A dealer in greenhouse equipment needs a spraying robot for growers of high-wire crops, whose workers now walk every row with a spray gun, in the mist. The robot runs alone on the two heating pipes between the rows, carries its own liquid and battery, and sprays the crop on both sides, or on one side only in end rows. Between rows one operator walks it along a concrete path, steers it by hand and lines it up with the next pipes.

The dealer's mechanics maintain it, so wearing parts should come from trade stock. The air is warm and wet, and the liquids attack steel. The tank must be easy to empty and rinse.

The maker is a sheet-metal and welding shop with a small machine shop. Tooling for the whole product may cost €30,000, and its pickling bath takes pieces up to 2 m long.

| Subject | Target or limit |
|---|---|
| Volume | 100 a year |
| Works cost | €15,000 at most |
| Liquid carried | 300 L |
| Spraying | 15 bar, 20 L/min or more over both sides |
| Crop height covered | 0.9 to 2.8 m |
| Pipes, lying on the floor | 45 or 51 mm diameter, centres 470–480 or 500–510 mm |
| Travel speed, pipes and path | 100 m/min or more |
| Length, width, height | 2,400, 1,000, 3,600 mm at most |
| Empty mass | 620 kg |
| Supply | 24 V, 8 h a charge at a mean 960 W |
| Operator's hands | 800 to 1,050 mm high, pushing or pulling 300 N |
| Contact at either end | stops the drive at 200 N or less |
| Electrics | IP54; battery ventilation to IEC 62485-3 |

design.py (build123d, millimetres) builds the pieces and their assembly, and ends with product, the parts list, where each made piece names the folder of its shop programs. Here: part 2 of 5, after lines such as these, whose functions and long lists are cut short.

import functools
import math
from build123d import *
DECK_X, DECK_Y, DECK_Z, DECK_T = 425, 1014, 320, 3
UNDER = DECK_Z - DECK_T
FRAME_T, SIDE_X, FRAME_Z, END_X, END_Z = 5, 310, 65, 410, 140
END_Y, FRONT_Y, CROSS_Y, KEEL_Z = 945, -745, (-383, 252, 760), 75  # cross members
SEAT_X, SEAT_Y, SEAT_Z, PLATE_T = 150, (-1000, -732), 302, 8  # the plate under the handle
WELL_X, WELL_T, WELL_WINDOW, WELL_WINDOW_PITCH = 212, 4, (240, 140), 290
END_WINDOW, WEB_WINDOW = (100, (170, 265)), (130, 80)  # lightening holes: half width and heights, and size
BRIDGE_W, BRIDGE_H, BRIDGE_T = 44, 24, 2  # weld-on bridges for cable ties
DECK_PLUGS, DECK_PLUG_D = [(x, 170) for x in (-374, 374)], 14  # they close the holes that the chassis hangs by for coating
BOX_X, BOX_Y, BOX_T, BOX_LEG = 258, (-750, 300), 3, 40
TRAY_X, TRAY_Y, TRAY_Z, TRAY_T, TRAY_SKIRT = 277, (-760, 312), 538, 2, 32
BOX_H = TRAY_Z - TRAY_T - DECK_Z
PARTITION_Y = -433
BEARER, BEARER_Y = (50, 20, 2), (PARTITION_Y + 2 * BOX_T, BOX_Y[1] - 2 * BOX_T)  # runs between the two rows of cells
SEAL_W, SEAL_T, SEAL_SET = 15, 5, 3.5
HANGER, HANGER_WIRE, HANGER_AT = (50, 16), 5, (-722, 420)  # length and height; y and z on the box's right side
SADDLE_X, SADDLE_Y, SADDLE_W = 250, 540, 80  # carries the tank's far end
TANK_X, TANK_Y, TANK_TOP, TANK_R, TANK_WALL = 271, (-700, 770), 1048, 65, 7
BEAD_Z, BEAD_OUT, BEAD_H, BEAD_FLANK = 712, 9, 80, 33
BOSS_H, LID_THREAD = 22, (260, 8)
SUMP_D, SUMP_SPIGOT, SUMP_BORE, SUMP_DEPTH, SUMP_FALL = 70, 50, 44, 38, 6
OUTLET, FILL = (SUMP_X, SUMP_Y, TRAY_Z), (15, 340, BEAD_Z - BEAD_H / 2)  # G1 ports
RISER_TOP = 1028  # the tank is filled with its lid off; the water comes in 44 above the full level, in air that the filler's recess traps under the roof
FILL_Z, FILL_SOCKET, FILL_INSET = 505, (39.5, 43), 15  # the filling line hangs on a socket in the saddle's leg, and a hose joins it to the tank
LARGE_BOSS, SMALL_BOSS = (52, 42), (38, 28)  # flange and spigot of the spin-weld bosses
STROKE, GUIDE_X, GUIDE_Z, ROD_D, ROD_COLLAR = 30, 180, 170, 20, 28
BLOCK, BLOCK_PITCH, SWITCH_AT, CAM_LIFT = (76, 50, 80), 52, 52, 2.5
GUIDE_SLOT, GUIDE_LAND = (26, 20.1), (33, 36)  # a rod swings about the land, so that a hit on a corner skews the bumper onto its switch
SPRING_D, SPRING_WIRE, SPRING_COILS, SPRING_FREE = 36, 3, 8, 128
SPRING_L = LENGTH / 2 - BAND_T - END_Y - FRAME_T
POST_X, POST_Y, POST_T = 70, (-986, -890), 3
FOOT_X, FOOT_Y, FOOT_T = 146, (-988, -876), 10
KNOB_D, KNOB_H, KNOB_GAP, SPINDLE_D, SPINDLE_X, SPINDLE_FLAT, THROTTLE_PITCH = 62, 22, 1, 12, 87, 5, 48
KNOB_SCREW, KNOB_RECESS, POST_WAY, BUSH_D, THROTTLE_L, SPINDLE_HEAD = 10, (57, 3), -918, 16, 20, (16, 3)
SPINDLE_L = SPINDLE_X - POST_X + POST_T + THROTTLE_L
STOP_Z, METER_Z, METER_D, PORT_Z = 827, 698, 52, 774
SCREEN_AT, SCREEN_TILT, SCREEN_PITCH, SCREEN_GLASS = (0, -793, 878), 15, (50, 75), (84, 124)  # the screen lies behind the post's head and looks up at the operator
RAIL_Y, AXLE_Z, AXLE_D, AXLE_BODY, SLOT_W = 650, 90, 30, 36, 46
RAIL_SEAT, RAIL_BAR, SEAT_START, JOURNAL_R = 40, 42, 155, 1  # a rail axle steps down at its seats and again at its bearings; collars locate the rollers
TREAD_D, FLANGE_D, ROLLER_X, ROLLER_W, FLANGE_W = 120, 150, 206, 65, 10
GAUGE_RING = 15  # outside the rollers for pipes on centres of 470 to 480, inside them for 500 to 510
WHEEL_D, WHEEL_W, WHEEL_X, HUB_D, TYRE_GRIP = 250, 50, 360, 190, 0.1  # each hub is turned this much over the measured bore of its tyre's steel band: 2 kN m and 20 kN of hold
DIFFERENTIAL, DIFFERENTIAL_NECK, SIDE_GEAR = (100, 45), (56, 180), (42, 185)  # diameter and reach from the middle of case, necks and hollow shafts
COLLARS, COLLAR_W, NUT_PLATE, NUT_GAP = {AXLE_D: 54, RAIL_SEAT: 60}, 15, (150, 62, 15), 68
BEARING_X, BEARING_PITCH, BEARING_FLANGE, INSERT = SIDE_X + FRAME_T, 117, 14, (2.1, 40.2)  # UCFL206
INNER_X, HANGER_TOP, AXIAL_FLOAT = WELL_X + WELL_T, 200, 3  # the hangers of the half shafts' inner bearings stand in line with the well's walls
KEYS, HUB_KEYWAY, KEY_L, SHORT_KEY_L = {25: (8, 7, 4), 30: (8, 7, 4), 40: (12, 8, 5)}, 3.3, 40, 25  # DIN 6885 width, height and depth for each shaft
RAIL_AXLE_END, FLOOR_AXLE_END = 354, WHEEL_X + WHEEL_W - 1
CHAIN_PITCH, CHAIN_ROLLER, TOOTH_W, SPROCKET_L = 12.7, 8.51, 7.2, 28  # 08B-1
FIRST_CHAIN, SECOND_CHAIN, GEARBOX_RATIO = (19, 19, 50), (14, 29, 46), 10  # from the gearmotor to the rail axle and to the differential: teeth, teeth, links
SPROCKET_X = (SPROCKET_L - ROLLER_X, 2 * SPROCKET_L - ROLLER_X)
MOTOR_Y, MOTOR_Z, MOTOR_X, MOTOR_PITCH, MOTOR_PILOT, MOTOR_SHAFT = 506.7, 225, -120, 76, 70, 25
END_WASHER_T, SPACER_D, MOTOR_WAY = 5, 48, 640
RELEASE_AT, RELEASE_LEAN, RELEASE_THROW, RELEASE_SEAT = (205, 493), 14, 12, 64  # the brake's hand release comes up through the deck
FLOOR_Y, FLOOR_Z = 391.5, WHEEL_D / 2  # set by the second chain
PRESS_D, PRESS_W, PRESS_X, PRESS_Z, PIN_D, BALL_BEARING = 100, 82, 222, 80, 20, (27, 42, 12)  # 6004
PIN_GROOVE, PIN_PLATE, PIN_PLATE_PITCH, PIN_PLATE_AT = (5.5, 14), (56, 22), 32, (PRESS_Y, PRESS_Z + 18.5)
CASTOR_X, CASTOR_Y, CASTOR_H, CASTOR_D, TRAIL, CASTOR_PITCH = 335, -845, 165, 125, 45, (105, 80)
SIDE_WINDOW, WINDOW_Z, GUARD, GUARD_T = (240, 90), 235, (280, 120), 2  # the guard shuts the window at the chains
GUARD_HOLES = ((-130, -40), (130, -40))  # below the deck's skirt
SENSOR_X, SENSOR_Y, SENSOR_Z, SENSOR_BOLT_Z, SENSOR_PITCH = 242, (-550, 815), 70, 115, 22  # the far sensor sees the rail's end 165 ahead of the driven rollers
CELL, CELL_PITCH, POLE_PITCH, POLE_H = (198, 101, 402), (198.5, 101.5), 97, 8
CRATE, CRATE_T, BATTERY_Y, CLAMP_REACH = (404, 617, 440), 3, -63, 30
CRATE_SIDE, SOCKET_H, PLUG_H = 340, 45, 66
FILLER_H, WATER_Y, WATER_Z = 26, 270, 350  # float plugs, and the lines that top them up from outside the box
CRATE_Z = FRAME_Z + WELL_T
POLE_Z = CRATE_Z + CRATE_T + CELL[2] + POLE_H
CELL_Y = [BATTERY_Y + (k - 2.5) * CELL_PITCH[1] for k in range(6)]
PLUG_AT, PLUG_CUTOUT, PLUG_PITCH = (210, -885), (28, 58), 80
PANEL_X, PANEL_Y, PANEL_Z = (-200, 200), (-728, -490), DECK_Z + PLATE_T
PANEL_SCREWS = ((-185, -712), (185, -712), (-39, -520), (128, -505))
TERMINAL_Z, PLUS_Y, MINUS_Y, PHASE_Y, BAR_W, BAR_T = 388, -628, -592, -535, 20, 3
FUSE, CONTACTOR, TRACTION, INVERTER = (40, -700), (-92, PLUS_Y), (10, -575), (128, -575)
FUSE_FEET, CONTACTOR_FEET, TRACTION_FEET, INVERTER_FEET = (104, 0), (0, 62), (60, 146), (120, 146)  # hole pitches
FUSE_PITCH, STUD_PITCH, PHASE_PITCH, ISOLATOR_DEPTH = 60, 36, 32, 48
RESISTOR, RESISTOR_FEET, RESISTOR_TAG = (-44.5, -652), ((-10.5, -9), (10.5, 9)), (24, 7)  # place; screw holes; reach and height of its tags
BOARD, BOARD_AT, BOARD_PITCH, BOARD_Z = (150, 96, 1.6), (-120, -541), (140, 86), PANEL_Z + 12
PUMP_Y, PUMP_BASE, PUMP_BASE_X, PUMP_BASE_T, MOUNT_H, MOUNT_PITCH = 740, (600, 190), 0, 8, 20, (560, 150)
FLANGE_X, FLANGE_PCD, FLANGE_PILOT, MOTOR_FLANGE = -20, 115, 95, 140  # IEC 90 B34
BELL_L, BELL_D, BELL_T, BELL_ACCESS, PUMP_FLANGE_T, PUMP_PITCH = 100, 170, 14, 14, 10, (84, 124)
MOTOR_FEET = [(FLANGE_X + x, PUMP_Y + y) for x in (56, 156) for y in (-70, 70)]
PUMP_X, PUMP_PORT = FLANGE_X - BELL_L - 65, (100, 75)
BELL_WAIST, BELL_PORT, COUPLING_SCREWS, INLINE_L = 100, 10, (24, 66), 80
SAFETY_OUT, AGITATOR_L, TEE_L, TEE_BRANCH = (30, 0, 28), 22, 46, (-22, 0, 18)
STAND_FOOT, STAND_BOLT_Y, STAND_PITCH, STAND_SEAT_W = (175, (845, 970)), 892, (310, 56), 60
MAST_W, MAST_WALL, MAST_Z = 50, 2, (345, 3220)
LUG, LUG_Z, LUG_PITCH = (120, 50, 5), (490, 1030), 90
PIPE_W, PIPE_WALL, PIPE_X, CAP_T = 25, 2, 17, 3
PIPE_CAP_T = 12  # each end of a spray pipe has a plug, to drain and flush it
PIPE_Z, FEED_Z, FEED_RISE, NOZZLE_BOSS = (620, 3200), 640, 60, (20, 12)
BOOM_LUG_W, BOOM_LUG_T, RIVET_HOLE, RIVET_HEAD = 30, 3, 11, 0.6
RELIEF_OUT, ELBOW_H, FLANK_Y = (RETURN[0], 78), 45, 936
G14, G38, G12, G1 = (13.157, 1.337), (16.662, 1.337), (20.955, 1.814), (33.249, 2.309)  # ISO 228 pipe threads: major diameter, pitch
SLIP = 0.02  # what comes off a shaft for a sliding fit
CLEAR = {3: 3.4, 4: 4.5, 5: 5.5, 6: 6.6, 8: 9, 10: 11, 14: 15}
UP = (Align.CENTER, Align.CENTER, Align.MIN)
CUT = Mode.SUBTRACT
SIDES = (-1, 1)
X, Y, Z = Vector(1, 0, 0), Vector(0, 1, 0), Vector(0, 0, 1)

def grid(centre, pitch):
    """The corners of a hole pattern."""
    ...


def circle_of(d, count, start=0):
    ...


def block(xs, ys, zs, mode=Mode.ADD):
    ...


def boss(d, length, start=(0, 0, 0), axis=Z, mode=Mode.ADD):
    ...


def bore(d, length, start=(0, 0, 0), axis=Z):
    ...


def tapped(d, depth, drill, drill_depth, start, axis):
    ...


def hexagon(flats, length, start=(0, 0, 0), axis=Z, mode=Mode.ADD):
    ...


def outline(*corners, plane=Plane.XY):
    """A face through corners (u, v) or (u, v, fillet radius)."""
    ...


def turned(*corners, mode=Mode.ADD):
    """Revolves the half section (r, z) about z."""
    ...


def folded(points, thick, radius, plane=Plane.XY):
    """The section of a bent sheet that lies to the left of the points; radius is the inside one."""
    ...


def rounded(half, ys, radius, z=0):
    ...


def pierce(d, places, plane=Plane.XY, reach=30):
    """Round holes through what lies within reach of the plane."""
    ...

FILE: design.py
def make_castor_seat():
    with BuildPart() as seat:
        Box(2 * (END_X - CASTOR_X), END_Y + FRONT_Y, PLATE_T, align=UP)
        pierce(CLEAR[10], grid((0, 0), CASTOR_PITCH))
    return seat.part


def make_castor_web():
    with BuildPart() as web:
        block((-END_Y, FRONT_Y), (CASTOR_H + PLATE_T, UNDER), (0, FRAME_T))
        with BuildSketch(), Locations((CASTOR_Y, (CASTOR_H + PLATE_T + UNDER) / 2)):
            RectangleRounded(*WEB_WINDOW, 20)
        extrude(amount=FRAME_T, mode=CUT)
    return web.part


def make_partition():
    with BuildPart() as partition:
        Box(2 * (BOX_X - BOX_T), BOX_H, BOX_T, align=(Align.CENTER, Align.MIN, Align.MIN))
    return partition.part


def sleeve(outer, inner, length, edge=0.5):
    with BuildPart() as part:
        boss(outer, length)
        bore(inner, length)
        chamfer(part.edges().filter_by(GeomType.CIRCLE), edge)
    return part.part


def make_tray_boss():
    return sleeve(20, 8, TRAY_X - TRAY_T - BOX_X)


def make_tie_bridge():
    with BuildPart() as bridge:
        extrude(folded([(-BRIDGE_T / 2, BRIDGE_H), (-BRIDGE_T / 2, 0), (22, 0)], BRIDGE_T, BRIDGE_T, Plane.YZ), BRIDGE_W / 2, both=True)
        with BuildSketch(Plane.XZ), Locations((0, BRIDGE_H - 8)):
            SlotOverall(BRIDGE_W - 16, 8)
        extrude(amount=BRIDGE_T, both=True, mode=CUT)
    return bridge.part


def make_tank_saddle():
    top = BEAD_Z - BEAD_H / 2 - DECK_Z
    with BuildPart() as saddle:
        extrude(folded([(SADDLE_X, 0), (SADDLE_X, top), (-SADDLE_X, top), (-SADDLE_X, 0)], FRAME_T, FRAME_T, Plane.XZ), SADDLE_W / 2, both=True)
        bore(FILL_SOCKET[0] + 0.3, FRAME_T, (-SADDLE_X, 0, FILL_Z - DECK_Z), X)
    return saddle.part


def make_tray_bearer():
    w, h, wall = BEARER
    with BuildPart() as bearer:
        with BuildSketch():
            RectangleRounded(w, h, wall + 1)
            RectangleRounded(w - 2 * wall, h - 2 * wall, 1, mode=CUT)
        extrude(amount=BEARER_Y[1] - BEARER_Y[0])
    return bearer.part


def cabinet_rim(thick):
    ys = (BOX_Y[0] + BOX_T, PARTITION_Y)
    with BuildPart() as rim:
        extrude(rounded(BOX_X - BOX_T, ys, BOX_T), thick)
        extrude(rounded(BOX_X - BOX_T - SEAL_W, (ys[0] + SEAL_W, ys[1] - SEAL_W), 5), thick, mode=CUT)
    return rim.part


def make_seal_ledge():
    return cabinet_rim(BOX_T)


def make_cabinet_seal():
    return cabinet_rim(SEAL_T)


# ---- Running gear: each piece turns about its z, with its keyway toward +x ----

ROLLER_KEYS = [(side * (ROLLER_X + (ROLLER_W + GAUGE_RING) / 2), KEY_L) for side in SIDES]
JOURNALS = (-BEARING_X - INSERT[0], BEARING_X + INSERT[0] - AXIAL_FLOAT)
DRIVEN_AXLE = (RAIL_AXLE_END, JOURNALS, ROLLER_KEYS + [(SPROCKET_X[0] - SPROCKET_L / 2, SHORT_KEY_L)])  # half length, shoulders, keys
IDLE_AXLE = (RAIL_AXLE_END, JOURNALS, ROLLER_KEYS)
HALF_SHAFT_X = 215  # its middle
HALF_SHAFT = (FLOOR_AXLE_END - HALF_SHAFT_X, (INNER_X + INSERT[1] + AXIAL_FLOAT - HALF_SHAFT_X, BEARING_X + INSERT[0] - HALF_SHAFT_X), [(x - HALF_SHAFT_X, KEY_L) for x in (SIDE_GEAR[1] / 2, WHEEL_X + WHEEL_W / 2 - 3)])
END_THREAD, ROD_THREAD = (10, 24, 8.5, 29), (8, 16, 6.8, 20)  # size, depth, drill, its depth


def axle(end, shoulders, keys, body, keyed, middle=()):
    """A shaft with a journal at each end, the diameter body between their shoulders, and keyways in the diameter keyed."""
    r, (width, _, depth) = (AXLE_D - SLIP) / 2, KEYS[keyed]
    low, high = [[(0, side * end), (r - 1, side * end), (r, side * (end - 1)), (r, z, JOURNAL_R), (body / 2 - 0.5, z), (body / 2, z - side * 0.5)] for side, z in zip(SIDES, shoulders)]
    with BuildPart() as shaft:
        turned(*low, *middle, *high[::-1])
        for side in SIDES:
            tapped(*END_THREAD, (0, 0, side * end), Z * -side)
        with BuildSketch(Plane.YZ.offset(keyed / 2 - depth)):
            for z, length in keys:
                with Locations((0, z)):
                    SlotOverall(length, width, rotation=90)
        extrude(amount=depth, mode=CUT)
    return shaft.part


def rail_shaft(sizes):
    """A full tank and the rated chain pull bend it with 310 N m: 99 MPa at the keyways (Kf 2), against an endurance of 172."""
    run_out = [((RAIL_SEAT - SLIP) / 2, SEAT_START, RAIL_SEAT / 10), (RAIL_BAR / 2, SEAT_START - 3)]
    return axle(*sizes, RAIL_SEAT - SLIP, RAIL_SEAT, [(c[0], -c[1], *c[2:]) for c in run_out] + run_out[::-1])


def make_driven_axle():
    return rail_shaft(DRIVEN_AXLE)


def make_idle_axle():
    return rail_shaft(IDLE_AXLE)


def make_half_shaft():
    return axle(*HALF_SHAFT, AXLE_BODY, AXLE_D)


def keyway(shaft=AXLE_D):
    block((0, shaft / 2 + HUB_KEYWAY), (-KEYS[shaft][0] / 2, KEYS[shaft][0] / 2), (-200, 200), CUT)


def make_rail_roller():
    r, tread, flange, root = RAIL_SEAT / 2, TREAD_D / 2, FLANGE_D / 2, ROLLER_W - FLANGE_W
    with BuildPart() as roller:
        turned((r, 1), (r + 1, 0), (tread - 3, 0), (tread, 3), (tread, root, 3), (flange, root + 3, 2), (flange, ROLLER_W - 1), (flange - 1, ROLLER_W), (r + 1, ROLLER_W), (r, ROLLER_W - 1))
        keyway(RAIL_SEAT)
    return roller.part


def make_gauge_ring():
    return sleeve(SPACER_D, RAIL_SEAT + 0.2, GAUGE_RING)


def make_end_washer():
    return sleeve(39, 10.5, END_WASHER_T)


def make_wheel_hub():
    r, rim, nose = AXLE_D / 2, (HUB_D + TYRE_GRIP) / 2, BEARING_X + INSERT[1] - WHEEL_X
    with BuildPart() as hub:
        turned((r, nose + 1), (r + 1, nose), (20, nose), (20 - nose, 0), (rim - 1, 0), (rim, 3), (rim, WHEEL_W - 3), (rim - 1, WHEEL_W), (r + 1, WHEEL_W), (r, WHEEL_W - 1))
        keyway()
    return hub.part


def make_pressure_roller():
    with BuildPart() as roller:
        boss(PRESS_D, PRESS_W)
        chamfer(roller.edges().filter_by(GeomType.CIRCLE), 3)
        bore(BALL_BEARING[1] - 5, PRESS_W)
        bore(BALL_BEARING[1] - SLIP, BALL_BEARING[2])  # N7 seats
        bore(BALL_BEARING[1] - SLIP, BALL_BEARING[2], (0, 0, PRESS_W), -Z)
        seats = roller.edges().filter_by(GeomType.CIRCLE).filter_by(lambda e: abs(2 * e.radius - BALL_BEARING[1]) < 0.1).sort_by(Axis.Z)
        chamfer([seats[0], seats[-1]], 0.5)
    return roller.part


def make_roller_pin():
    r, (width, d), end = (PIN_D - SLIP) / 2, PIN_GROOVE, BEARING_X - WELL_X + 3
    with BuildPart() as pin:
        turned((0, -12), (r - 1, -12), (r, -11), (r, -width), (d / 2, -width), (d / 2, 0), (r, 0), (r, end - 1), (r - 1, end), (2, end), (0, end - 2))
    return pin.part


def make_pin_plate():
    with BuildPart() as plate:
        with BuildSketch():  # its lower edge lies in the pin's groove
            RectangleRounded(*PIN_PLATE, 4)
        extrude(amount=FRAME_T)
        pierce(CLEAR[5], grid((0, 0), (PIN_PLATE_PITCH, 0)))
    return plate.part


def make_pin_spacer():
    return sleeve(26, PIN_D + 0.2, PRESS_X - WELL_X - WELL_T - 0.5)


def make_chain_guard():
    with BuildPart() as guard:
        with BuildSketch():
            RectangleRounded(*GUARD, 10)
        extrude(amount=GUARD_T)
        pierce(CLEAR[5], GUARD_HOLES)
    return guard.part


def make_sensor_bracket():
    with BuildPart() as bracket:
        extrude(folded([(0, 66), (0, 0), (95, 0)], DECK_T, DECK_T, Plane.XZ), SENSOR_PITCH, both=True)
        pierce(30.5, [(SIDE_X - SENSOR_X, 0)])
        with BuildSketch(Plane.YZ), Locations(*grid((0, SENSOR_BOLT_Z - SENSOR_Z), (SENSOR_PITCH, 0))):
            SlotCenterToCenter(12, CLEAR[6], rotation=90)
        extrude(amount=DECK_T, mode=CUT)
    return bracket.part


# ---- Bumper guides ----

ROD_L = SPRING_L + FRAME_T + BLOCK[2]


def make_guide_rod():
    r, collar, stop, cam = ROD_D / 2 - 0.15, ROD_COLLAR / 2, SPRING_L - STROKE, SPRING_L + FRAME_T + SWITCH_AT
    waist = ROD_D / 2 - CAM_LIFT
    with BuildPart() as rod:
        turned((0, 0), (collar - 5, 0), (collar, 5), (collar, stop), (r, stop), (r, cam - 10), (waist, cam - 2), (waist, cam + 3), (r, cam + 11), (r, ROD_L - 1), (r - 1, ROD_L), (0, ROD_L))
        tapped(*ROD_THREAD, (0, 0, ROD_L), -Z)
    return rod.part


def make_guide_block():
    with BuildPart() as guide:
        Box(*BLOCK, align=UP)
        bore(ROD_D, BLOCK[2])
        for z, side in zip(GUIDE_LAND, SIDES):
            with BuildSketch(Plane.XY.offset(z)):
                SlotOverall(*GUIDE_SLOT)
            extrude(amount=side * BLOCK[2], mode=CUT)
        chamfer(guide.faces().sort_by(Axis.Z)[0].inner_wires()[0].edges(), 1)
        pierce(CLEAR[8], grid((0, 0), (BLOCK_PITCH, 0)), reach=BLOCK[2])
        bore(14, BLOCK[1], (0, 0, SWITCH_AT), -Y)
    return guide.part


def make_bumper_spring():
    with BuildPart() as spring:
        boss(SPRING_D, SPRING_L)
        bore(SPRING_D - 2 * SPRING_WIRE, SPRING_L)
    return spring.part


# ---- Throttle ----

def make_throttle_spindle():
    r, (head, height) = SPINDLE_D / 2 - 2 * SLIP, SPINDLE_HEAD
    with BuildPart() as spindle:
        turned((0, -height), (head / 2 - 0.5, -height), (head / 2, 0.5 - height), (head / 2, 0), (r, 0), (r, SPINDLE_L - 0.5), (r - 0.5, SPINDLE_L), (0, SPINDLE_L))
        block((SPINDLE_FLAT, head), (-head, head), (-height, SPINDLE_L), CUT)
    return spindle.part


def make_throttle_bush():
    r = SPINDLE_D / 2
    with BuildPart() as bush:
        turned((r, -POST_T), (BUSH_D / 2 - 0.1, -POST_T), (BUSH_D / 2 - 0.1, 0), (11, 0), (11, 3.8), (r + 0.5, 3.8), (r, 3.3))
    return bush.part


# ---- Battery crate and cabinet ----

def make_crate_shell():
    x = CRATE[0] / 2
    with BuildPart() as shell:
        extrude(folded([(-x, CRATE_SIDE), (-x, 0), (x, 0), (x, CRATE_SIDE)], CRATE_T, CRATE_T, Plane.XZ), CRATE[1] / 2, both=True)
    return shell.part


def make_crate_end():
    x = CRATE[0] / 2 - CRATE_T
    with BuildPart() as end:
        extrude(outline((-x, CRATE_T, CRATE_T), (x, CRATE_T, CRATE_T), (x, CRATE_SIDE), (40, CRATE_SIDE, 5), (28, CRATE[2], 5), (-28, CRATE[2], 5), (-40, CRATE_SIDE, 5), (-x, CRATE_SIDE)), CRATE_T, Z)
        pierce(20, [(0, CRATE[2] - 24)])  # lifting eye
    return end.part


def make_battery_clamp():
    top = CRATE_Z + CRATE[2] - DECK_Z
    with BuildPart() as clamp:
        extrude(folded([(-15, 0), (CLAMP_REACH - 4, 0), (CLAMP_REACH - 4, top), (CLAMP_REACH + 16, top)], CRATE_T, CRATE_T, Plane.YZ), 20, both=True)
        pierce(CLEAR[8], [(0, 0)])
    return clamp.part


UNIT_FEET = grid(FUSE, FUSE_FEET) + grid(CONTACTOR, CONTACTOR_FEET) + grid(TRACTION, TRACTION_FEET) + grid(INVERTER, INVERTER_FEET)
RESISTOR_SCREWS = [(RESISTOR[0] + x, RESISTOR[1] + y) for x, y in RESISTOR_FEET]
PLUS_POSTS, MINUS_POSTS = (CONTACTOR[0] + STUD_PITCH / 2, TRACTION[0], INVERTER[0]), (TRACTION[0], INVERTER[0])


def make_mounting_plate():
    with BuildPart() as plate:
        extrude(rounded(PANEL_X[1], PANEL_Y, 4), PLATE_T)
        pierce(6, PANEL_SCREWS)
        pierce(5, UNIT_FEET)
        pierce(3, grid(BOARD_AT, BOARD_PITCH) + RESISTOR_SCREWS)
    return plate.part


def bus_bar(posts):
    with BuildPart() as bar:
        with BuildSketch(), Locations(((posts[0] + posts[-1]) / 2, 0)):
            RectangleRounded(posts[-1] - posts[0] + BAR_W + 4, BAR_W, 4)
        extrude(amount=BAR_T)
        pierce(CLEAR[6], [(x, 0) for x in posts])
    return bar.part


def make_plus_bar():
    return bus_bar(PLUS_POSTS)


def make_minus_bar():
    return bus_bar(MINUS_POSTS)


def make_control_board():
    with BuildPart() as board:
        Box(*BOARD, align=UP)
        pierce(3.2, grid((0, 0), BOARD_PITCH))
    return board.part


# ---- Pump and ports ----

def make_pump_base():
    with BuildPart() as base:
        with BuildSketch():
            RectangleRounded(*PUMP_BASE, 15)
            RectangleRounded(PUMP_BASE[0] - 110, 80, 15, mode=CUT)
        extrude(amount=PUMP_BASE_T)
        pierce(CLEAR[8], grid((0, 0), MOUNT_PITCH))
        pierce(CLEAR[8], [(x - PUMP_BASE_X, y - PUMP_Y) for x, y in MOTOR_FEET])
    return base.part


def make_bell_housing():
    pilot, rim = FLANGE_PILOT / 2, BELL_D / 2
    half = [(37, 4), (pilot, 4), (pilot, 0.5), (pilot + 0.5, 0), (rim - 1, 0), (rim, 1), (rim, BELL_T), (BELL_WAIST / 2, BELL_T)]
    with BuildPart() as bell:
        turned(*half, *[(r, BELL_L - z) for r, z in half[::-1]])
        pierce(CLEAR[8], circle_of(FLANGE_PCD, 4, 45), reach=BELL_L)
        pierce(BELL_ACCESS, circle_of(FLANGE_PCD, 4, 45))  # the motor's screws and their driver pass through the pump's flange
        pierce(8, grid((0, 0), PUMP_PITCH))
        for z in COUPLING_SCREWS:  # a key reaches the coupling's screws
            bore(BELL_PORT, rim, (0, 0, z), Y)
    return bell.part


def tank_boss(flange, spigot, thread):
    r, pilot, rim = thread / 2, spigot / 2 - 0.1, flange / 2
    with BuildPart() as fitting:
        turned((r, 0.5 - TANK_WALL), (r + 0.5, -TANK_WALL), (pilot - 1, -TANK_WALL), (pilot, 1 - TANK_WALL), (pilot, 0), (rim, 0), (rim, BOSS_H - 1), (rim - 1, BOSS_H), (r + 0.5, BOSS_H), (r, BOSS_H - 0.5))
    return fitting.part


def make_large_tank_boss():
    return tank_boss(*LARGE_BOSS, G1[0])


def make_small_tank_boss():
    return tank_boss(*SMALL_BOSS, G12[0])


def make_sump():
    r, pilot, rim, end = G1[0] / 2, SUMP_SPIGOT / 2 - 0.1, SUMP_D / 2, SUMP_DEPTH + BOSS_H
    with BuildPart() as sump:
        turned((SUMP_BORE / 2, 1 - TANK_WALL), (pilot - 1, 1 - TANK_WALL), (pilot, 2 - TANK_WALL), (pilot, 0), (rim, 0), (rim, end - 5), (rim - 5, end), (r + 0.5, end), (r, end - 0.5), (r, SUMP_DEPTH), (SUMP_BORE / 2, SUMP_DEPTH - SUMP_FALL))
    return sump.part


def make_stand_foot():
    with BuildPart() as foot:
        extrude(rounded(*STAND_FOOT, 10), FOOT_T)
        pierce(CLEAR[10], grid((0, STAND_BOLT_Y), STAND_PITCH))
    return foot.part


def make_stand_seat():
    with BuildPart() as seat:
        block((-STAND_SEAT_W / 2, STAND_SEAT_W / 2), (CROSS_Y[2] + FRAME_T, END_Y), (0, FOOT_T))
        pierce(10, grid((0, STAND_BOLT_Y), (0, STAND_PITCH[1])))
    return seat.part


def make_mast_lug():
    with BuildPart() as lug:
        with BuildSketch():
            RectangleRounded(*LUG[:2], 8)
        extrude(amount=LUG[2])
        pierce(CLEAR[10], grid((0, 0), (LUG_PITCH, 0)))
    return lug.part


def make_mast_cap():
    with BuildPart() as cap:
        with BuildSketch():
            RectangleRounded(MAST_W, MAST_W, 3)
        extrude(amount=CAP_T)
    return cap.part


def make_pipe_cap():
    with BuildPart() as cap:
        Box(PIPE_W, PIPE_W, PIPE_CAP_T, align=UP)
        bore(G38[0], PIPE_CAP_T)
    return cap.part


def make_nozzle_boss():
    return sleeve(NOZZLE_BOSS[0], G14[0], NOZZLE_BOSS[1])


# ---- Standard parts ----

FLATS = {5: 8, 6: 10, 8: 13, 10: 16, 14: 21}


def shank(d, length):
    turned((0, 0), (d / 2, 0), (d / 2, 0.1 * d - length), (0.4 * d, -length), (0, -length))


@functools.cache
def make_hex_bolt(d, length):
    with BuildPart() as bolt:
        hexagon(FLATS[d], {5: 3.5, 6: 4, 8: 5.3, 10: 6.4, 14: 8.8}[d])
        shank(d, length)
    return bolt.part


@functools.cache
def make_cap_screw(d, length):
    head, key = {3: (5.5, 2.5), 5: (8.5, 4), 6: (10, 5), 8: (13, 6)}[d]
    with BuildPart() as screw:
        boss(head, d)
        shank(d, length)
        hexagon(key, 0.55 * d, (0, 0, d), -Z, CUT)
    return screw.part


@functools.cache
def make_button_screw(d, length):
    head, height, key = {3.5: (6.6, 2.9, 2), 4: (7.6, 2.2, 2.5), 5: (9.5, 2.75, 3), 8: (14, 4.4, 5)}[d]
    with BuildPart() as screw:
        turned((0, 0), (head / 2, 0), (head / 2, height, 0.8 * height), (0, height))
        shank(d, length)
        hexagon(key, 0.55 * height, (0, 0, height), -Z, CUT)
    return screw.part


@functools.cache
def make_set_screw(d, length):
    with BuildPart() as screw:
        shank(d, length)
        hexagon(d / 2, d / 2, axis=-Z, mode=CUT)
    return screw.part


@functools.cache
def make_lock_nut(d):
    height, total = {5: (4.7, 6.2), 6: (5.2, 7), 8: (6.8, 9.2), 10: (8.4, 11.4)}[d]
    with BuildPart() as nut:
        hexagon(FLATS[d], height)
        boss(0.88 * FLATS[d], total)
        bore(d, total)
    return nut.part


@functools.cache
def make_thin_nut(d, flats, height):
    with BuildPart() as nut:
        hexagon(flats, height)
        bore(d, height)
    return nut.part


@functools.cache
def make_ring(inner, outer, thick):
    with BuildPart() as ring:
        boss(outer, thick)
        bore(inner, thick)
    return ring.part


def make_clinch_nut():
    with BuildPart() as nut:
        turned((2.5, -0.9), (3.2, -0.9), (3.2, 0), (4.35, 0), (4.35, 2), (2.5, 2))
    return nut.part


def make_rivet_nut():
    with BuildPart() as nut:
        turned((4.5, RIVET_HEAD), (6, RIVET_HEAD), (6, 0), (5.45, 0), (5.45, -16.4), (4, -16.4), (4, -8.4), (4.5, -8.4))
    return nut.part


def make_clamp_collar(shaft):
    with BuildPart() as collar:
        boss(COLLARS[shaft], COLLAR_W)
        bore(shaft, COLLAR_W)
        block((0, COLLARS[shaft]), (-1, 1), (0, COLLAR_W), CUT)
        seat = Vector((shaft + COLLARS[shaft]) / 4, 6, COLLAR_W / 2)  # its own screw pulls the slit shut
        bore(11, 20, seat, Y)
        boss(10, 6, seat, Y)
        boss(6, 12, seat, -Y)
        hexagon(5, 3, seat + Y * 6, -Y, CUT)
    return collar.part


def make_standoff():
    with BuildPart() as standoff:
        hexagon(5.5, 12)
        shank(3, 6)
        bore(3, 7, (0, 0, 12), -Z)
    return standoff.part


@functools.cache
def make_key(length, shaft=AXLE_D):
    width, height, depth = KEYS[shaft]
    with BuildPart() as key:
        with BuildSketch(Plane.YZ.offset(shaft / 2 - depth)):
            SlotOverall(length, width, rotation=90)
        extrude(amount=height)
    return key.part


def make_deck_plug():
    r = DECK_PLUG_D / 2
    with BuildPart() as plug:
        turned((0, -DECK_T - 3), (r - 1, -DECK_T - 3), (r + 1, -DECK_T), (r, -DECK_T), (r, 0), (r + 3, 0), (r + 3, 2, 1.5), (0, 2))
    return plug.part


@functools.cache
def make_grommet(hole, wall):
    r = hole / 2
    with BuildPart() as grommet:
        turned((r - 2, -2), (r + 3, -2), (r + 3, 0), (r, 0), (r, wall), (r + 3, wall), (r + 3, wall + 2), (r - 2, wall + 2))
    return grommet.part


@functools.cache
def make_gland(d, cable):
    with BuildPart() as gland:
        turned((0, -9), (d / 2, -9), (d / 2, 8), (d / 2 + 1.5, 8), (d / 2 + 1.5, 25, 4), (0, 25))
        hexagon(d + 4, 6)
        hexagon(d + 4, 9, (0, 0, 8))
        bore(cable, 40, (0, 0, -10))
    return gland.part


# ---- Bought units of the running gear ----

def make_bearing_housing():
    with BuildPart() as housing:
        extrude(outline((-97, 0, 15.5), (0, -44, 40), (97, 0, 15.5), (0, 44, 40)), BEARING_FLANGE, Z)
        turned((0, BEARING_FLANGE), (38, BEARING_FLANGE), (37, 31), (0, 31))
        boss(7, 46, (0, 0, 23), -Y)  # grease nipple
        turned((0, 0), (31, 0), (31, 9), (19.9, 9), (19.9, 27), (31, 27), (31, 31), (0, 31), mode=CUT)
        pierce(16, grid((0, 0), (BEARING_PITCH, 0)))
    return housing.part


GRUB_Z, GRUB_WAYS = 35.5, [X.rotate(Axis.Z, angle) for angle in (-60, 60)]


def make_bearing_insert():
    with BuildPart() as insert:
        boss(39.7, INSERT[1] - INSERT[0], (0, 0, INSERT[0]))
        bore(AXLE_D, INSERT[1])
        chamfer(insert.edges().filter_by(GeomType.CIRCLE).group_by(SortBy.RADIUS)[0], JOURNAL_R)
        for way in GRUB_WAYS:
            bore(6, 20, Z * GRUB_Z, way)
    return insert.part


def chain_pins(chain, first, second):
    """The pins of a chain round two sprockets, and the angle of a tooth gap on each."""
    n1, n2, links = chain
    r1, r2 = [CHAIN_PITCH / 2 / math.sin(math.pi / n) for n in (n1, n2)]
    line = Vector(second) - Vector(first)
    a, turn = math.degrees(math.asin((r1 - r2) / line.length)), math.degrees(math.atan2(line.Y, line.X))
    run, wrap = line.length * math.cos(math.radians(a)) / CHAIN_PITCH, n2 * (0.5 - a / 180)

    def ray(angle):
        return X.rotate(Axis.Z, turn + angle)
    pins, gaps = [], [0, 0]
    for s in range(links):
        if s < run:
            pins.append(Vector(first) + ray(90 - a) * r1 + ray(-a) * s * CHAIN_PITCH)
        elif s < run + wrap:
            gaps[1] = 90 - a - (s - run) * 360 / n2
            pins.append(Vector(second) + ray(gaps[1]) * r2)
        elif s < 2 * run + wrap:
            pins.append(Vector(second) + ray(a - 90) * r2 - ray(a) * (s - run - wrap) * CHAIN_PITCH)
        else:
            gaps[0] = a - 90 - (s - 2 * run - wrap) * 360 / n1
            pins.append(Vector(first) + ray(gaps[0]) * r1)
    return pins, [turn + gap for gap in gaps]


MOTOR_AT = (MOTOR_Y - RAIL_Y, MOTOR_Z - AXLE_Z)
FIRST_PINS, FIRST_GAPS = chain_pins(FIRST_CHAIN, MOTOR_AT, (0, 0))
SECOND_PINS, SECOND_GAPS = chain_pins(SECOND_CHAIN, MOTOR_AT, (FLOOR_Y - RAIL_Y, FLOOR_Z - AXLE_Z))


def make_chain(pins):
    with BuildPart() as chain:
        edges = []
        for side in SIDES:  # the waisted edges of the link plates
            waists = [(p + q) / 2 + Z.cross(q - p).normalized() * 4.4 * side for p, q in zip(pins[-1:] + pins, pins)]
            edges.append(Wire([Edge.make_three_point_arc(a, p + Z.cross(b - a).normalized() * 5.9 * side, b) for a, p, b in zip(waists, pins, waists[1:] + waists[:1])]))
        plates = Face(edges[1], [edges[0]])
        for side in SIDES:
            extrude(Pos(0, 0, side * 3.9) * plates, 3.4, Z * side)
        with Locations(*pins):
            Cylinder(CHAIN_ROLLER / 2, 7.8)
    return chain.part

def make_sprocket(teeth, gap, hub, shaft=AXLE_D):
    pitch, seat = CHAIN_PITCH / 2 / math.sin(math.pi / teeth), 0.51 * CHAIN_ROLLER
    with BuildPart() as sprocket:
        with BuildSketch():
            with BuildLine():
                form = [Vector(pitch + 3, -5.6), Vector(pitch - 0.34 * seat, -0.94 * seat), Vector(pitch - seat, 0), Vector(pitch - 0.34 * seat, 0.94 * seat), Vector(pitch + 3, 5.6)]
                for k in range(teeth):
                    a, b, c, d, e = [p.rotate(Axis.Z, gap + k * 360 / teeth) for p in form]
                    Line(a, b)
                    ThreePointArc(b, c, d)
                    Polyline(d, e, a.rotate(Axis.Z, 360 / teeth))
            make_face()
        extrude(amount=-TOOTH_W)
        boss(hub, SPROCKET_L, axis=-Z)
        bore(shaft, SPROCKET_L, axis=-Z)
        if shaft in KEYS:
            keyway(shaft)
    return sprocket.part


def make_differential_case():
    (d, reach), (neck, end), bush = DIFFERENTIAL, DIFFERENTIAL_NECK, SIDE_GEAR[0] / 2 + 0.05
    half = [(bush + 0.1, 0.5), (38.2, 22), (38.2, 32.2), (bush, 32.2), (bush, end), (neck / 2, end), (neck / 2, reach + 12, 8), (d / 2, reach - 8, 10)]
    with BuildPart() as case:
        turned(*half, *[(c[0], -c[1], *c[2:]) for c in half[::-1]])
        with Locations((0, 0, SPROCKET_X[1])):
            add(make_sprocket(SECOND_CHAIN[1], SECOND_GAPS[1], 76, neck))
    return case.part


def side_gear(pilot):
    d, end = SIDE_GEAR
    with BuildPart() as gear:
        turned((AXLE_D / 2, 0.5), (d / 2, 0.5), (38, 22), (38, 32), (d / 2, 32), (d / 2, end), (AXLE_D / 2, end))
        keyway()
        if pilot:
            turned((0, -10), (14.9, -10), (14.9, 0.5), (20, 0.5), (20, 10), (0, 10))
    return gear.part


def make_left_side_gear():
    return side_gear(pilot=True)


def make_right_side_gear():
    return side_gear(pilot=False)


def make_tyre():
    band = HUB_D / 2 + 5
    with BuildPart() as tyre:
        turned((HUB_D / 2, 0), (band, 0), (WHEEL_D / 2, 2, 4), (WHEEL_D / 2, WHEEL_W - 2, 4), (band, WHEEL_W), (HUB_D / 2, WHEEL_W))
    return tyre.part


def make_gearbox():
    with BuildPart() as gearbox:
        with BuildSketch():
            RectangleRounded(104, 104, 12)
        extrude(amount=18)
        turned((0, -5), (MOTOR_PILOT / 2, -5), (MOTOR_PILOT / 2, 18), (55, 18), (55, 90), (62, 90), (62, 105), (0, 105))
        turned((0, -5), (15.05, -5), (15.05, 40), (44, 40), (44, 92), (7.1, 92), (7.1, 105), (0, 105), mode=CUT)
        pierce(8, grid((0, 0), (MOTOR_PITCH, MOTOR_PITCH)), reach=16)
    return gearbox.part


SHAFT_END = 1 - ROLLER_X - MOTOR_X


def make_gearbox_output():
    shoulder = SPROCKET_X[1] - MOTOR_X
    with BuildPart() as output:  # shaft and planet carrier
        turned((0, SHAFT_END), (MOTOR_SHAFT / 2, SHAFT_END), (MOTOR_SHAFT / 2, shoulder), (15, shoulder), (15, 40.2), (42, 40.2), (42, 91.8), (7.5, 91.8), (7.5, 60), (0, 60))
        bore(10, 22, (0, 0, SHAFT_END))  # DIN 332 centre thread
        with Locations((0, 0, shoulder - SPROCKET_L)):
            add(make_key(50, MOTOR_SHAFT))
    return output.part


def make_drive_stator():
    with BuildPart() as stator:
        turned((7.05, 105), (67.5, 105), (67.5, 315, 6), (7.05, 315), (7.05, 297), (40, 297), (40, 123), (7.05, 123))
        block((-93, -60), (-28, 28), (225, 295))  # terminal box
    return stator.part


def make_drive_rotor():
    with BuildPart() as rotor:
        turned((0, 62), (7, 62), (7, 123.2), (12, 123.2), (12, 135), (39, 135), (39, 260), (22, 260), (22, 290), (12, 290), (12, 296.8), (7, 296.8), (7, 370), (0, 370))
    return rotor.part


def make_drive_brake():
    with BuildPart() as brake:
        turned((7.1, 315), (51.5, 315), (51.5, 319), (40, 319), (40, 331), (51.5, 331), (51.5, 358), (7.1, 358))
    return brake.part


def make_release_ring():
    with BuildPart() as ring:  # turned, its cams lift the armature and latch; they spring back when the coil next pulls
        Cylinder(51.5, 11.8)
        block((0, RELEASE_SEAT), (-9, 9), (-5.9, 5.9))
        Cylinder(40.05, 12, mode=CUT)
        bore(8, 14, (RELEASE_SEAT, 0, 0), -X)
    return ring.part


def make_release_rod():
    with BuildPart() as rod:
        shank(8, 12)
        boss(10, 85)
        with Locations((0, 0, 88)):
            Sphere(12.5)
    return rod.part


def make_drive_encoder():
    with BuildPart() as encoder:
        turned((7.1, 358), (29, 358), (29, 386, 3), (0, 386), (0, 372), (7.1, 372))
    return encoder.part


def make_castor_plate():
    with BuildPart() as plate:
        with BuildSketch():
            RectangleRounded(140, 110, 10)
        extrude(amount=-5)
        turned((0, -5), (42, -5), (42, -21.9), (8, -21.9), (8, -27.1), (13, -27.1), (13, -32), (0, -32))  # head with the centring cam and spring; king pin
        pierce(CLEAR[10], grid((0, 0), CASTOR_PITCH))
    return plate.part


CASTOR_AXLE = Vector(0, TRAIL, CASTOR_D / 2 - CASTOR_H)


def make_castor_fork():
    low = CASTOR_AXLE.Z - 16
    with BuildPart() as fork:
        extrude(folded([(35, low), (35, -22), (-35, -22), (-35, low)], 5, 5, Plane.XZ), 80, both=True)
        extrude(outline((-42, -22), (44, -22), (TRAIL + 19, low, 12), (TRAIL - 8, low, 12), (-42, -38), plane=Plane.YZ), 40, both=True, mode=Mode.INTERSECT)
        bore(16.1, 30, axis=-Z)
        boss(15, 70, CASTOR_AXLE - X * 35, X)
        for side in SIDES:
            hexagon(19, 8, CASTOR_AXLE + X * 35 * side, X * side)
    return fork.part


def make_castor_wheel():
    half = [(7.55, 29.8), (18, 29.8), (20, 10), (44, 10), (46, 25), (CASTOR_D / 2, 25, 6)]
    with BuildPart() as wheel:
        turned(*[(c[0], -c[1], *c[2:]) for c in half], *half[::-1])
    return wheel.part


def make_limit_switch():
    with BuildPart() as switch:
        boss(14, 13, axis=-Z)
        hexagon(17, 6)
        block((-9, 9), (-18, 18), (6, 46))
        bore(8.1, 22, (0, 0, -13))
    return switch.part


def make_switch_plunger():
    tip = ROD_D / 2 - CAM_LIFT - BLOCK[1] / 2
    with BuildPart() as plunger:
        turned((0, tip), (4, tip, 3.5), (4, 5), (0, 5))
    return plunger.part


def make_rail_sensor():
    with BuildPart() as sensor:
        turned((0, -28), (15, -28), (15, 25), (6, 30), (6, 42), (0, 42))
    return sensor.part


# ---- Bought electrics ----

def make_cell():
    with BuildPart() as cell:
        Box(*CELL, align=UP)
        chamfer(cell.edges().group_by(Axis.Z)[0], 3)
        boss(34, FILLER_H, (0, 0, CELL[2]))
        bore(6, 10, (0, 0, CELL[2] + FILLER_H), -Z)
        for side in SIDES:
            boss(28, POLE_H, (side * POLE_PITCH / 2, 0, CELL[2]))
            bore(10, 22, (side * POLE_PITCH / 2, 0, CELL[2] + POLE_H), -Z)
    return cell.part


def make_cell_link():
    with BuildPart() as link:
        with BuildSketch():
            SlotCenterToCenter(CELL_PITCH[1], 28)
        extrude(amount=4)
        pierce(10.5, grid((0, 0), (CELL_PITCH[1], 0)))
    return link.part


def make_battery_fuse():
    with BuildPart() as fuse:
        add(make_cell_link())
        extrude(rounded(28, (-16, 16), 4), 18)
    return fuse.part


def make_pole_screw():
    with BuildPart() as screw:
        boss(20, 5)
        hexagon(17, 14)
        shank(10, 20)
    return screw.part


def make_lead_hanger():
    (length, height), r = HANGER, HANGER_WIRE / 2
    with BuildPart() as hanger:
        with BuildLine(Plane.XZ):
            FilletPolyline((r - length / 2, 0), (r - length / 2, height - r), (length / 2 - r, height - r), (length / 2 - r, 0), radius=2 * HANGER_WIRE)
        with BuildSketch(), Locations((r - length / 2, 0)):
            Circle(r)
        sweep()
    return hanger.part


def make_watering_line():
    z = POLE_Z - POLE_H + FILLER_H + 6
    with BuildPart() as line:
        add(make_hose(6, 10, 22, [(0, CELL_Y[0] - 10, z), (0, WATER_Y, z), (0, WATER_Y, WATER_Z), (0, BOX_Y[1] + 10, WATER_Z)]))
        boss(10, 4, (0, CELL_Y[0] - 10, z), -Y)
        boss(16, 28, (0, BOX_Y[1] + 10, WATER_Z), Y)  # self-sealing coupling
        for y in CELL_Y:
            boss(6 + 2 * SLIP, 11, (0, y, z - 3.5), -Z)
    return line.part


def make_battery_socket():
    with BuildPart() as socket:
        extrude(rounded(19, (-48, 48), 6), 4)
        extrude(rounded(18, (-32, 32), 5), SOCKET_H)
        block((0, 32), (-28, 28), (SOCKET_H - 5, SOCKET_H))  # thumb ledge
        extrude(rounded(13.5, (-28.5, 28.5), 3), -14)
        block((-13, 13), (-27, 27), (SOCKET_H - 22, SOCKET_H), CUT)
        pierce(CLEAR[5], grid((0, 0), (0, PLUG_PITCH)))
    return socket.part


def make_battery_plug():
    with BuildPart() as plug:
        block((-13 - SLIP, 13 + SLIP), (-27, 27), (-22, 0))
        extrude(rounded(21, (-33, 33), 6), PLUG_H)
        for z in (6, 20, 34):  # grip ribs
            extrude(rounded(23, (-35, 35), 8, z), 6)
    return plug.part


def make_push_button(d, bezel, height):
    r = d / 2
    with BuildPart() as button:
        turned((0, -32), (r - 2, -32), (r - 2, -20), (r, -20), (r, 0), (bezel / 2, 0), (bezel / 2, height, 1.5), (r - 1, height), (r - 1, height - 1), (r - 2, height - 1), (r - 2, height + 2, 2), (0, height + 2))
    return button.part


def make_key_switch():
    with BuildPart() as switch:
        turned((0, -32), (9, -32), (9, -20), (11, -20), (11, 0), (14, 0), (13, 8), (0, 8))
        block((-4, 4), (-1, 1), (8, 16))
        extrude(Plane.XZ * rounded(13, (14, 38), 6), 2.5, both=True)
    return switch.part


def make_switch_collar():
    with BuildPart() as collar:
        turned((0, -16), (11, -16), (11, 0), (14.75, 0), (14.75, 14, 1.2), (9.1, 14), (9.1, 3), (0, 3))
    return collar.part


def make_stop_head():
    with BuildPart() as head:
        turned((0, 8), (9, 8), (9, 19), (14, 19), (14, 28), (20, 30), (20, 38, 6), (0, 39))
    return head.part


def make_selector_knob():
    with BuildPart() as knob:
        turned((0, 3), (9, 3), (9, 14.2), (14.5, 14.2), (14, 29, 3), (0, 29))
        for side in SIDES:
            block((side * 5, side * 15), (-15, 15), (21, 29), CUT)
    return knob.part


def make_contact_block():
    with BuildPart() as contacts:
        block((-15, 15), (-15, 15), (-20, -10))
        block((-10, 10), (-19, 19), (-47, -20))
        bore(22, 6, (0, 0, -16))
    return contacts.part


THROTTLE_EARS = circle_of(THROTTLE_PITCH, 2, 45)  # their screws lie outside the handle tube


def make_throttle_sensor():
    with BuildPart() as sensor:
        turned((9.05, 0), (23, 0), (23, THROTTLE_L), (9.05, THROTTLE_L), (9.05, 17), (12, 17), (12, 3), (9.05, 3))
        for x, y in THROTTLE_EARS:
            boss(10, THROTTLE_L, (x, y, 0))
        pierce(4, THROTTLE_EARS, reach=11)
    return sensor.part


def make_throttle_rotor():
    with BuildPart() as rotor:
        turned((SPINDLE_D / 2, 0.5), (9, 0.5), (9, 3.1), (11, 3.1), (11, 16.9), (9, 16.9), (9, THROTTLE_L), (SPINDLE_D / 2, THROTTLE_L))
        block((SPINDLE_FLAT, 7), (-4, 4), (0.5, THROTTLE_L))
    return rotor.part


def make_breather():
    with BuildPart() as breather:
        turned((0, -10), (11, -10), (11, 0), (17, 0), (17, 7, 3), (0, 7))
    return breather.part


def make_battery_meter():
    with BuildPart() as meter:
        turned((0, -42), (METER_D / 2, -42), (METER_D / 2, 0), (29, 0), (29, 5, 2), (24, 5), (23, 3), (0, 3))
    return meter.part


def make_isolator_knob():
    with BuildPart() as knob:
        turned((0, -14), (11, -14), (11, 0), (32, 0), (32, 8, 2), (26, 8), (25, 16, 3), (0, 16))
        extrude(rounded(6, (-26, 26), 4, 10), 24)
    return knob.part


def make_isolator_body():
    with BuildPart() as body:
        extrude(rounded(32, (-26, 26), 8), -38)
        bore(22, 14, axis=-Z)
        for side in SIDES:
            boss(16, 10, (side * STUD_PITCH / 2, 0, -38), -Z)
            bore(6, 14, (side * STUD_PITCH / 2, 0, -ISOLATOR_DEPTH))
    return body.part


def power_unit(centre, feet, base, case, posts):
    """A case on a base with screw holes, and M6 terminal posts."""
    top = TERMINAL_Z - PANEL_Z
    with BuildPart() as unit:
        Box(*base, 5, align=UP)
        extrude(rounded(case[0] / 2, (-case[1] / 2, case[1] / 2), 5), top - 10)
        pierce(CLEAR[5], grid((0, 0), feet))
        for x, y in posts:
            boss(16, 10, (x - centre[0], y - centre[1], top - 10))
            bore(6, 14, (x - centre[0], y - centre[1], top), -Z)
    return unit.part


FUSE_POSTS, CONTACTOR_POSTS = grid(FUSE, (FUSE_PITCH, 0)), grid(CONTACTOR, (STUD_PITCH, 0))
TRACTION_POSTS = grid((TRACTION[0], PHASE_Y), (PHASE_PITCH, 0))
INVERTER_POSTS = [(INVERTER[0] + k * PHASE_PITCH, PHASE_Y) for k in (-1, 0, 1)]


def make_main_fuse():
    return power_unit(FUSE, FUSE_FEET, (118, 36), (86, 32), FUSE_POSTS)


def make_contactor():
    return power_unit(CONTACTOR, CONTACTOR_FEET, (62, 74), (58, 46), CONTACTOR_POSTS)


def make_traction_drive():
    return power_unit(TRACTION, TRACTION_FEET, (76, 160), (72, 128), TRACTION_POSTS + [(TRACTION[0], y) for y in (PLUS_Y, MINUS_Y)])


def make_pump_inverter():
    return power_unit(INVERTER, INVERTER_FEET, (136, 160), (130, 128), INVERTER_POSTS + [(INVERTER[0], y) for y in (PLUS_Y, MINUS_Y)])


def make_precharge_resistor():
    reach, height = RESISTOR_TAG
    with BuildPart() as resistor:
        Box(28, 28, 2, align=UP)
        Box(14, 28, 2 * height, align=UP)
        boss(3, 2 * reach, (0, -reach, height), Y)
        pierce(CLEAR[3], RESISTOR_FEET)
    return resistor.part


def make_touch_screen():
    with BuildPart() as screen:
        with BuildSketch():
            RectangleRounded(120, 160, 8)
        extrude(amount=40)
        with Locations((0, 0, 38)):
            Box(*SCREEN_GLASS, 2, align=UP, mode=CUT)
        boss(12, 14, axis=-Z)
        pierce(5, grid((0, 0), SCREEN_PITCH), reach=10)
    return screen.part


def make_screen_glass():
    with BuildPart() as glass:
        with Locations((0, 0, 38)):
            Box(*SCREEN_GLASS, 1.5, align=UP)
    return glass.part


def make_sounder():
    with BuildPart() as sounder:
        boss(85, 24, (-20, 0, 0))
        fillet(sounder.edges().group_by(Axis.Z)[-1], 14)
        boss(22, 14, axis=-Z)
    return sounder.part


# ---- Bought pump and plumbing ----

def make_rubber_mount():
    with BuildPart() as mount:
        boss(30, MOUNT_H)
        shank(8, 20)
        boss(8, 20, (0, 0, MOUNT_H))
    return mount.part


def spigot_flange(d, thick):
    turned((0, -3), (FLANGE_PILOT / 2 - SLIP, -3), (FLANGE_PILOT / 2 - SLIP, 0), (d / 2, 0), (d / 2, thick), (0, thick))


def make_pump_motor():
    with BuildPart() as motor:
        spigot_flange(MOTOR_FLANGE, 20)
        pierce(8, circle_of(FLANGE_PCD, 4, 45), reach=16)
        with BuildSketch(Plane.XY.offset(20)):
            Circle(74)
            with PolarLocations(76, 15, -15, 225):  # cooling ribs
                Rectangle(18, 4)
        extrude(amount=185)
        turned((0, 205), (87, 205), (87, 280, 20), (0, 280))  # fan cowl
        block((-84, 84), (-90, -80), (40, 172))
        block((-45, 45), (-80, -55), (40, 172))
        block((-45, 45), (70, 128), (60, 150))  # terminal box
        for x, y in MOTOR_FEET:
            bore(10, 10, (y - PUMP_Y, -90, x - FLANGE_X), Y)
        turned((0, -3), (12.55, -3), (12.55, 45), (41, 45), (41, 185), (12.55, 185), (12.55, 212), (0, 212), mode=CUT)
    return motor.part


def make_pump_rotor():
    with BuildPart() as rotor:
        turned((0, -50), (12, -50), (12, -3), (12.5, -3), (12.5, 45.2), (40.5, 45.2), (40.5, 184.8), (12.5, 184.8), (12.5, 210), (0, 210))
        block((-4, 4), (8, 15), (-50, -10))  # key
    return rotor.part


def make_pump():
    middle = FLANGE_X - BELL_L - PUMP_X
    with BuildPart() as pump:
        spigot_flange(BELL_D, PUMP_FLANGE_T)
        pierce(CLEAR[8], grid((0, 0), PUMP_PITCH))
        turned((0, PUMP_FLANGE_T), (58, PUMP_FLANGE_T), (58, 130, 15), (0, 130))
        for side in SIDES:  # diaphragm heads
            boss(88, 60, (0, 0, middle), X * side)
            boss(104, 30, (side * 60, 0, middle + 8), X * side)
            boss(46, 10, (side * 90, 0, middle), X * side)
            for y, z in circle_of(84, 4, 45):
                hexagon(13, 5, (side * 90, y, middle + 8 + z), X * side)
        boss(29, PUMP_PORT[1], (PUMP_PORT[1], 0, middle), -Y)
        boss(30, 80, (0, 0, middle + 15), -Y)
        with Locations((0, -105, middle + 15)):  # pulsation damper
            Sphere(38)
        turned((0, -3), (12.05, -3), (12.05, 20), (20, 20), (20, 45), (0, 45), mode=CUT)
        bore(G1[0], 18, (-PUMP_PORT[0], 0, middle), X)
        bore(G12[0], 15, (PUMP_PORT[1], -PUMP_PORT[1], middle), Y)
        bore(G12[0], 15, (PUMP_PORT[0], 0, middle), -X)
        bore(13, 2 * PUMP_PORT[0], (PUMP_PORT[0], 0, middle), -X)
        bore(12, PUMP_PORT[1], (PUMP_PORT[1], 0, middle), -Y)
    return pump.part


def make_pump_crank():
    with BuildPart() as crank:
        turned((0, -36), (12, -36), (12, 20.2), (19, 20.2), (19, 44.8), (0, 44.8))
        block((-4, 4), (-15, -8), (-36, -6))  # key
    return crank.part


def make_coupling():
    with BuildPart() as coupling:
        turned((12, 8), (27.5, 8), (27.5, 36), (25, 36), (25, 50), (27.5, 50), (27.5, 80), (12, 80), (12, 50), (9, 50), (9, 36), (12, 36))
        block((-4, 4), (0, 15.3), (8, 80), CUT)
        for z in COUPLING_SCREWS:
            bore(6, 30, (0, 0, z), Y)
    return coupling.part


def spigot(thread, length=12):
    boss(thread[0], length, axis=-Z)


@functools.cache
def make_hose_tail(thread, hose):
    with BuildPart() as tail:
        spigot(thread)
        hexagon(round(thread[0]) + 4, 8)
        boss(hose, 36)
        bore(hose - 3, 200, (0, 0, -100))
    return tail.part


def make_agitator():
    with BuildPart() as agitator:
        spigot(G12)
        hexagon(30, AGITATOR_L)
        turned((0, -12), (6.5, -12), (6.5, -45), (9, -90), (0, -90))  # venturi
        bore(10, 200, (0, 0, -100))
        bore(G12[0], 15, (0, 0, AGITATOR_L), -Z)
    return agitator.part


def make_sensor_tee():
    with BuildPart() as tee:
        spigot(G12)
        boss(28, TEE_L)
        boss(20, -TEE_BRANCH[0], TEE_BRANCH, X)
        bore(14, TEE_L + 12, (0, 0, -12))
        bore(8, -TEE_BRANCH[0], TEE_BRANCH, X)
        bore(G12[0], 15, (0, 0, TEE_L), -Z)
        bore(G14[0], 14, TEE_BRANCH, X)
    return tee.part


def make_safety_valve():
    with BuildPart() as valve:
        spigot(G12)
        extrude(rounded(16, (-16, 16), 4), 46)
        turned((0, 46), (13, 46), (13, 76, 3), (0, 76))  # spring bonnet
        boss(28, SAFETY_OUT[0], SAFETY_OUT, -X)
        bore(13, SAFETY_OUT[2] + 20, (0, 0, -12))
        bore(12, SAFETY_OUT[0], SAFETY_OUT, -X)
        bore(G12[0], 15, SAFETY_OUT, -X)
    return valve.part


def make_flush_plug():
    with BuildPart() as plug:
        spigot(G38, 10)
        boss(22, 3)
        hexagon(8, 7, (0, 0, 3), -Z, CUT)
    return plug.part


def make_hose_elbow():
    with BuildPart() as elbow:
        spigot(G14, 10)
        hexagon(17, ELBOW_H)
        block((-10, 15), (-10, 10), (ELBOW_H - 10, ELBOW_H + 10))
        boss(13, 50, (0, 0, ELBOW_H), X)
        bore(9, ELBOW_H + 15, (0, 0, -10))
        bore(10, 50, (0, 0, ELBOW_H), X)
    return elbow.part


def make_hose(inner, outer, radius, points):
    with BuildPart() as hose:
        with BuildLine():
            FilletPolyline(*points, radius=radius) if radius else Line(*points)
        with BuildSketch(Plane(points[0], z_dir=Vector(points[1]) - Vector(points[0]))):
            Circle(outer / 2)
            Circle(inner / 2, mode=CUT)
        sweep()
    return hose.part


def make_hose_clip(d):
    with BuildPart() as clip:
        boss(d + 1.6, 14, (0, 0, 5))
        boss(7, 18, (-9, d / 2 + 3.6, 12), X)
        bore(d, 20)
    return clip.part


def inline_body(length, d):
    """A fitting with a G1 spigot at one end; inline_bore cuts the G1 socket at the other."""
    spigot(G1)
    hexagon(41, 12)
    boss(d, length - 24, (0, 0, 12))
    hexagon(41, 12, (0, 0, length - 12))


def inline_bore(length):
    bore(24, length + 12, (0, 0, -12))
    bore(G1[0], 15, (0, 0, length), -Z)


def make_three_way_valve():
    arm = INLINE_L / 2
    with BuildPart() as valve:
        for way in (X, -X, Z):
            boss(44, arm - 12, axis=way)
            hexagon(41, 12, way * (arm - 12), way)
        boss(50, 58, (0, 0, -34))
        boss(G1[0], arm + 12)
        for way in (X, -X, Z):
            bore(24, arm + 12, axis=way)
        for way in (X, -X):
            bore(G1[0], 15, way * arm, -way)
        bore(38.1, 36.2, (0, 0, -18.1))
        bore(12.1, arm, axis=-Z)
    return valve.part


def make_three_way_lever():
    with BuildPart() as lever:
        Cylinder(19, 36)
        boss(12, 40, axis=-Z)
        extrude(rounded(10, (-60, 14), 8, -36), -14)
        bore(22, 30, (0, 0, -12))
        bore(21, 20, axis=-X)
    return lever.part


def make_cam_lock_cap():
    with BuildPart() as cap:
        turned((18, 14), (23, 14), (23, 46, 3), (0, 46), (0, 40), (18, 40))
        for side in SIDES:  # cam arms
            block((side * 22, side * 29), (-5, 5), (18, 58))
    return cap.part


def make_fill_riser():
    with BuildPart() as pipe:
        add(make_hose_tail(G1, 19))
        boss(25, RISER_TOP - FILL[2] + BOSS_H, axis=-Z)
        bore(20, RISER_TOP, axis=-Z)
    return pipe.part


def make_strainer():
    with BuildPart() as strainer:
        inline_body(INLINE_L, 50)
        boss(54, 45, (0, 0, INLINE_L / 2), -Y)
        boss(76, 20, (0, -40, INLINE_L / 2), -Y)
        boss(64, 90, (0, -60, INLINE_L / 2), -Y)
        inline_bore(INLINE_L)
        bore(44, 140, (0, 0, INLINE_L / 2), -Y)
    return strainer.part


def make_check_valve():
    with BuildPart() as valve:
        inline_body(INLINE_L, 40)
        inline_bore(INLINE_L)
    return valve.part


def make_flow_meter():
    with BuildPart() as meter:
        inline_body(INLINE_L, 40)
        block((-17, 17), (-36, -10), (22, 58))
        inline_bore(INLINE_L)
    return meter.part
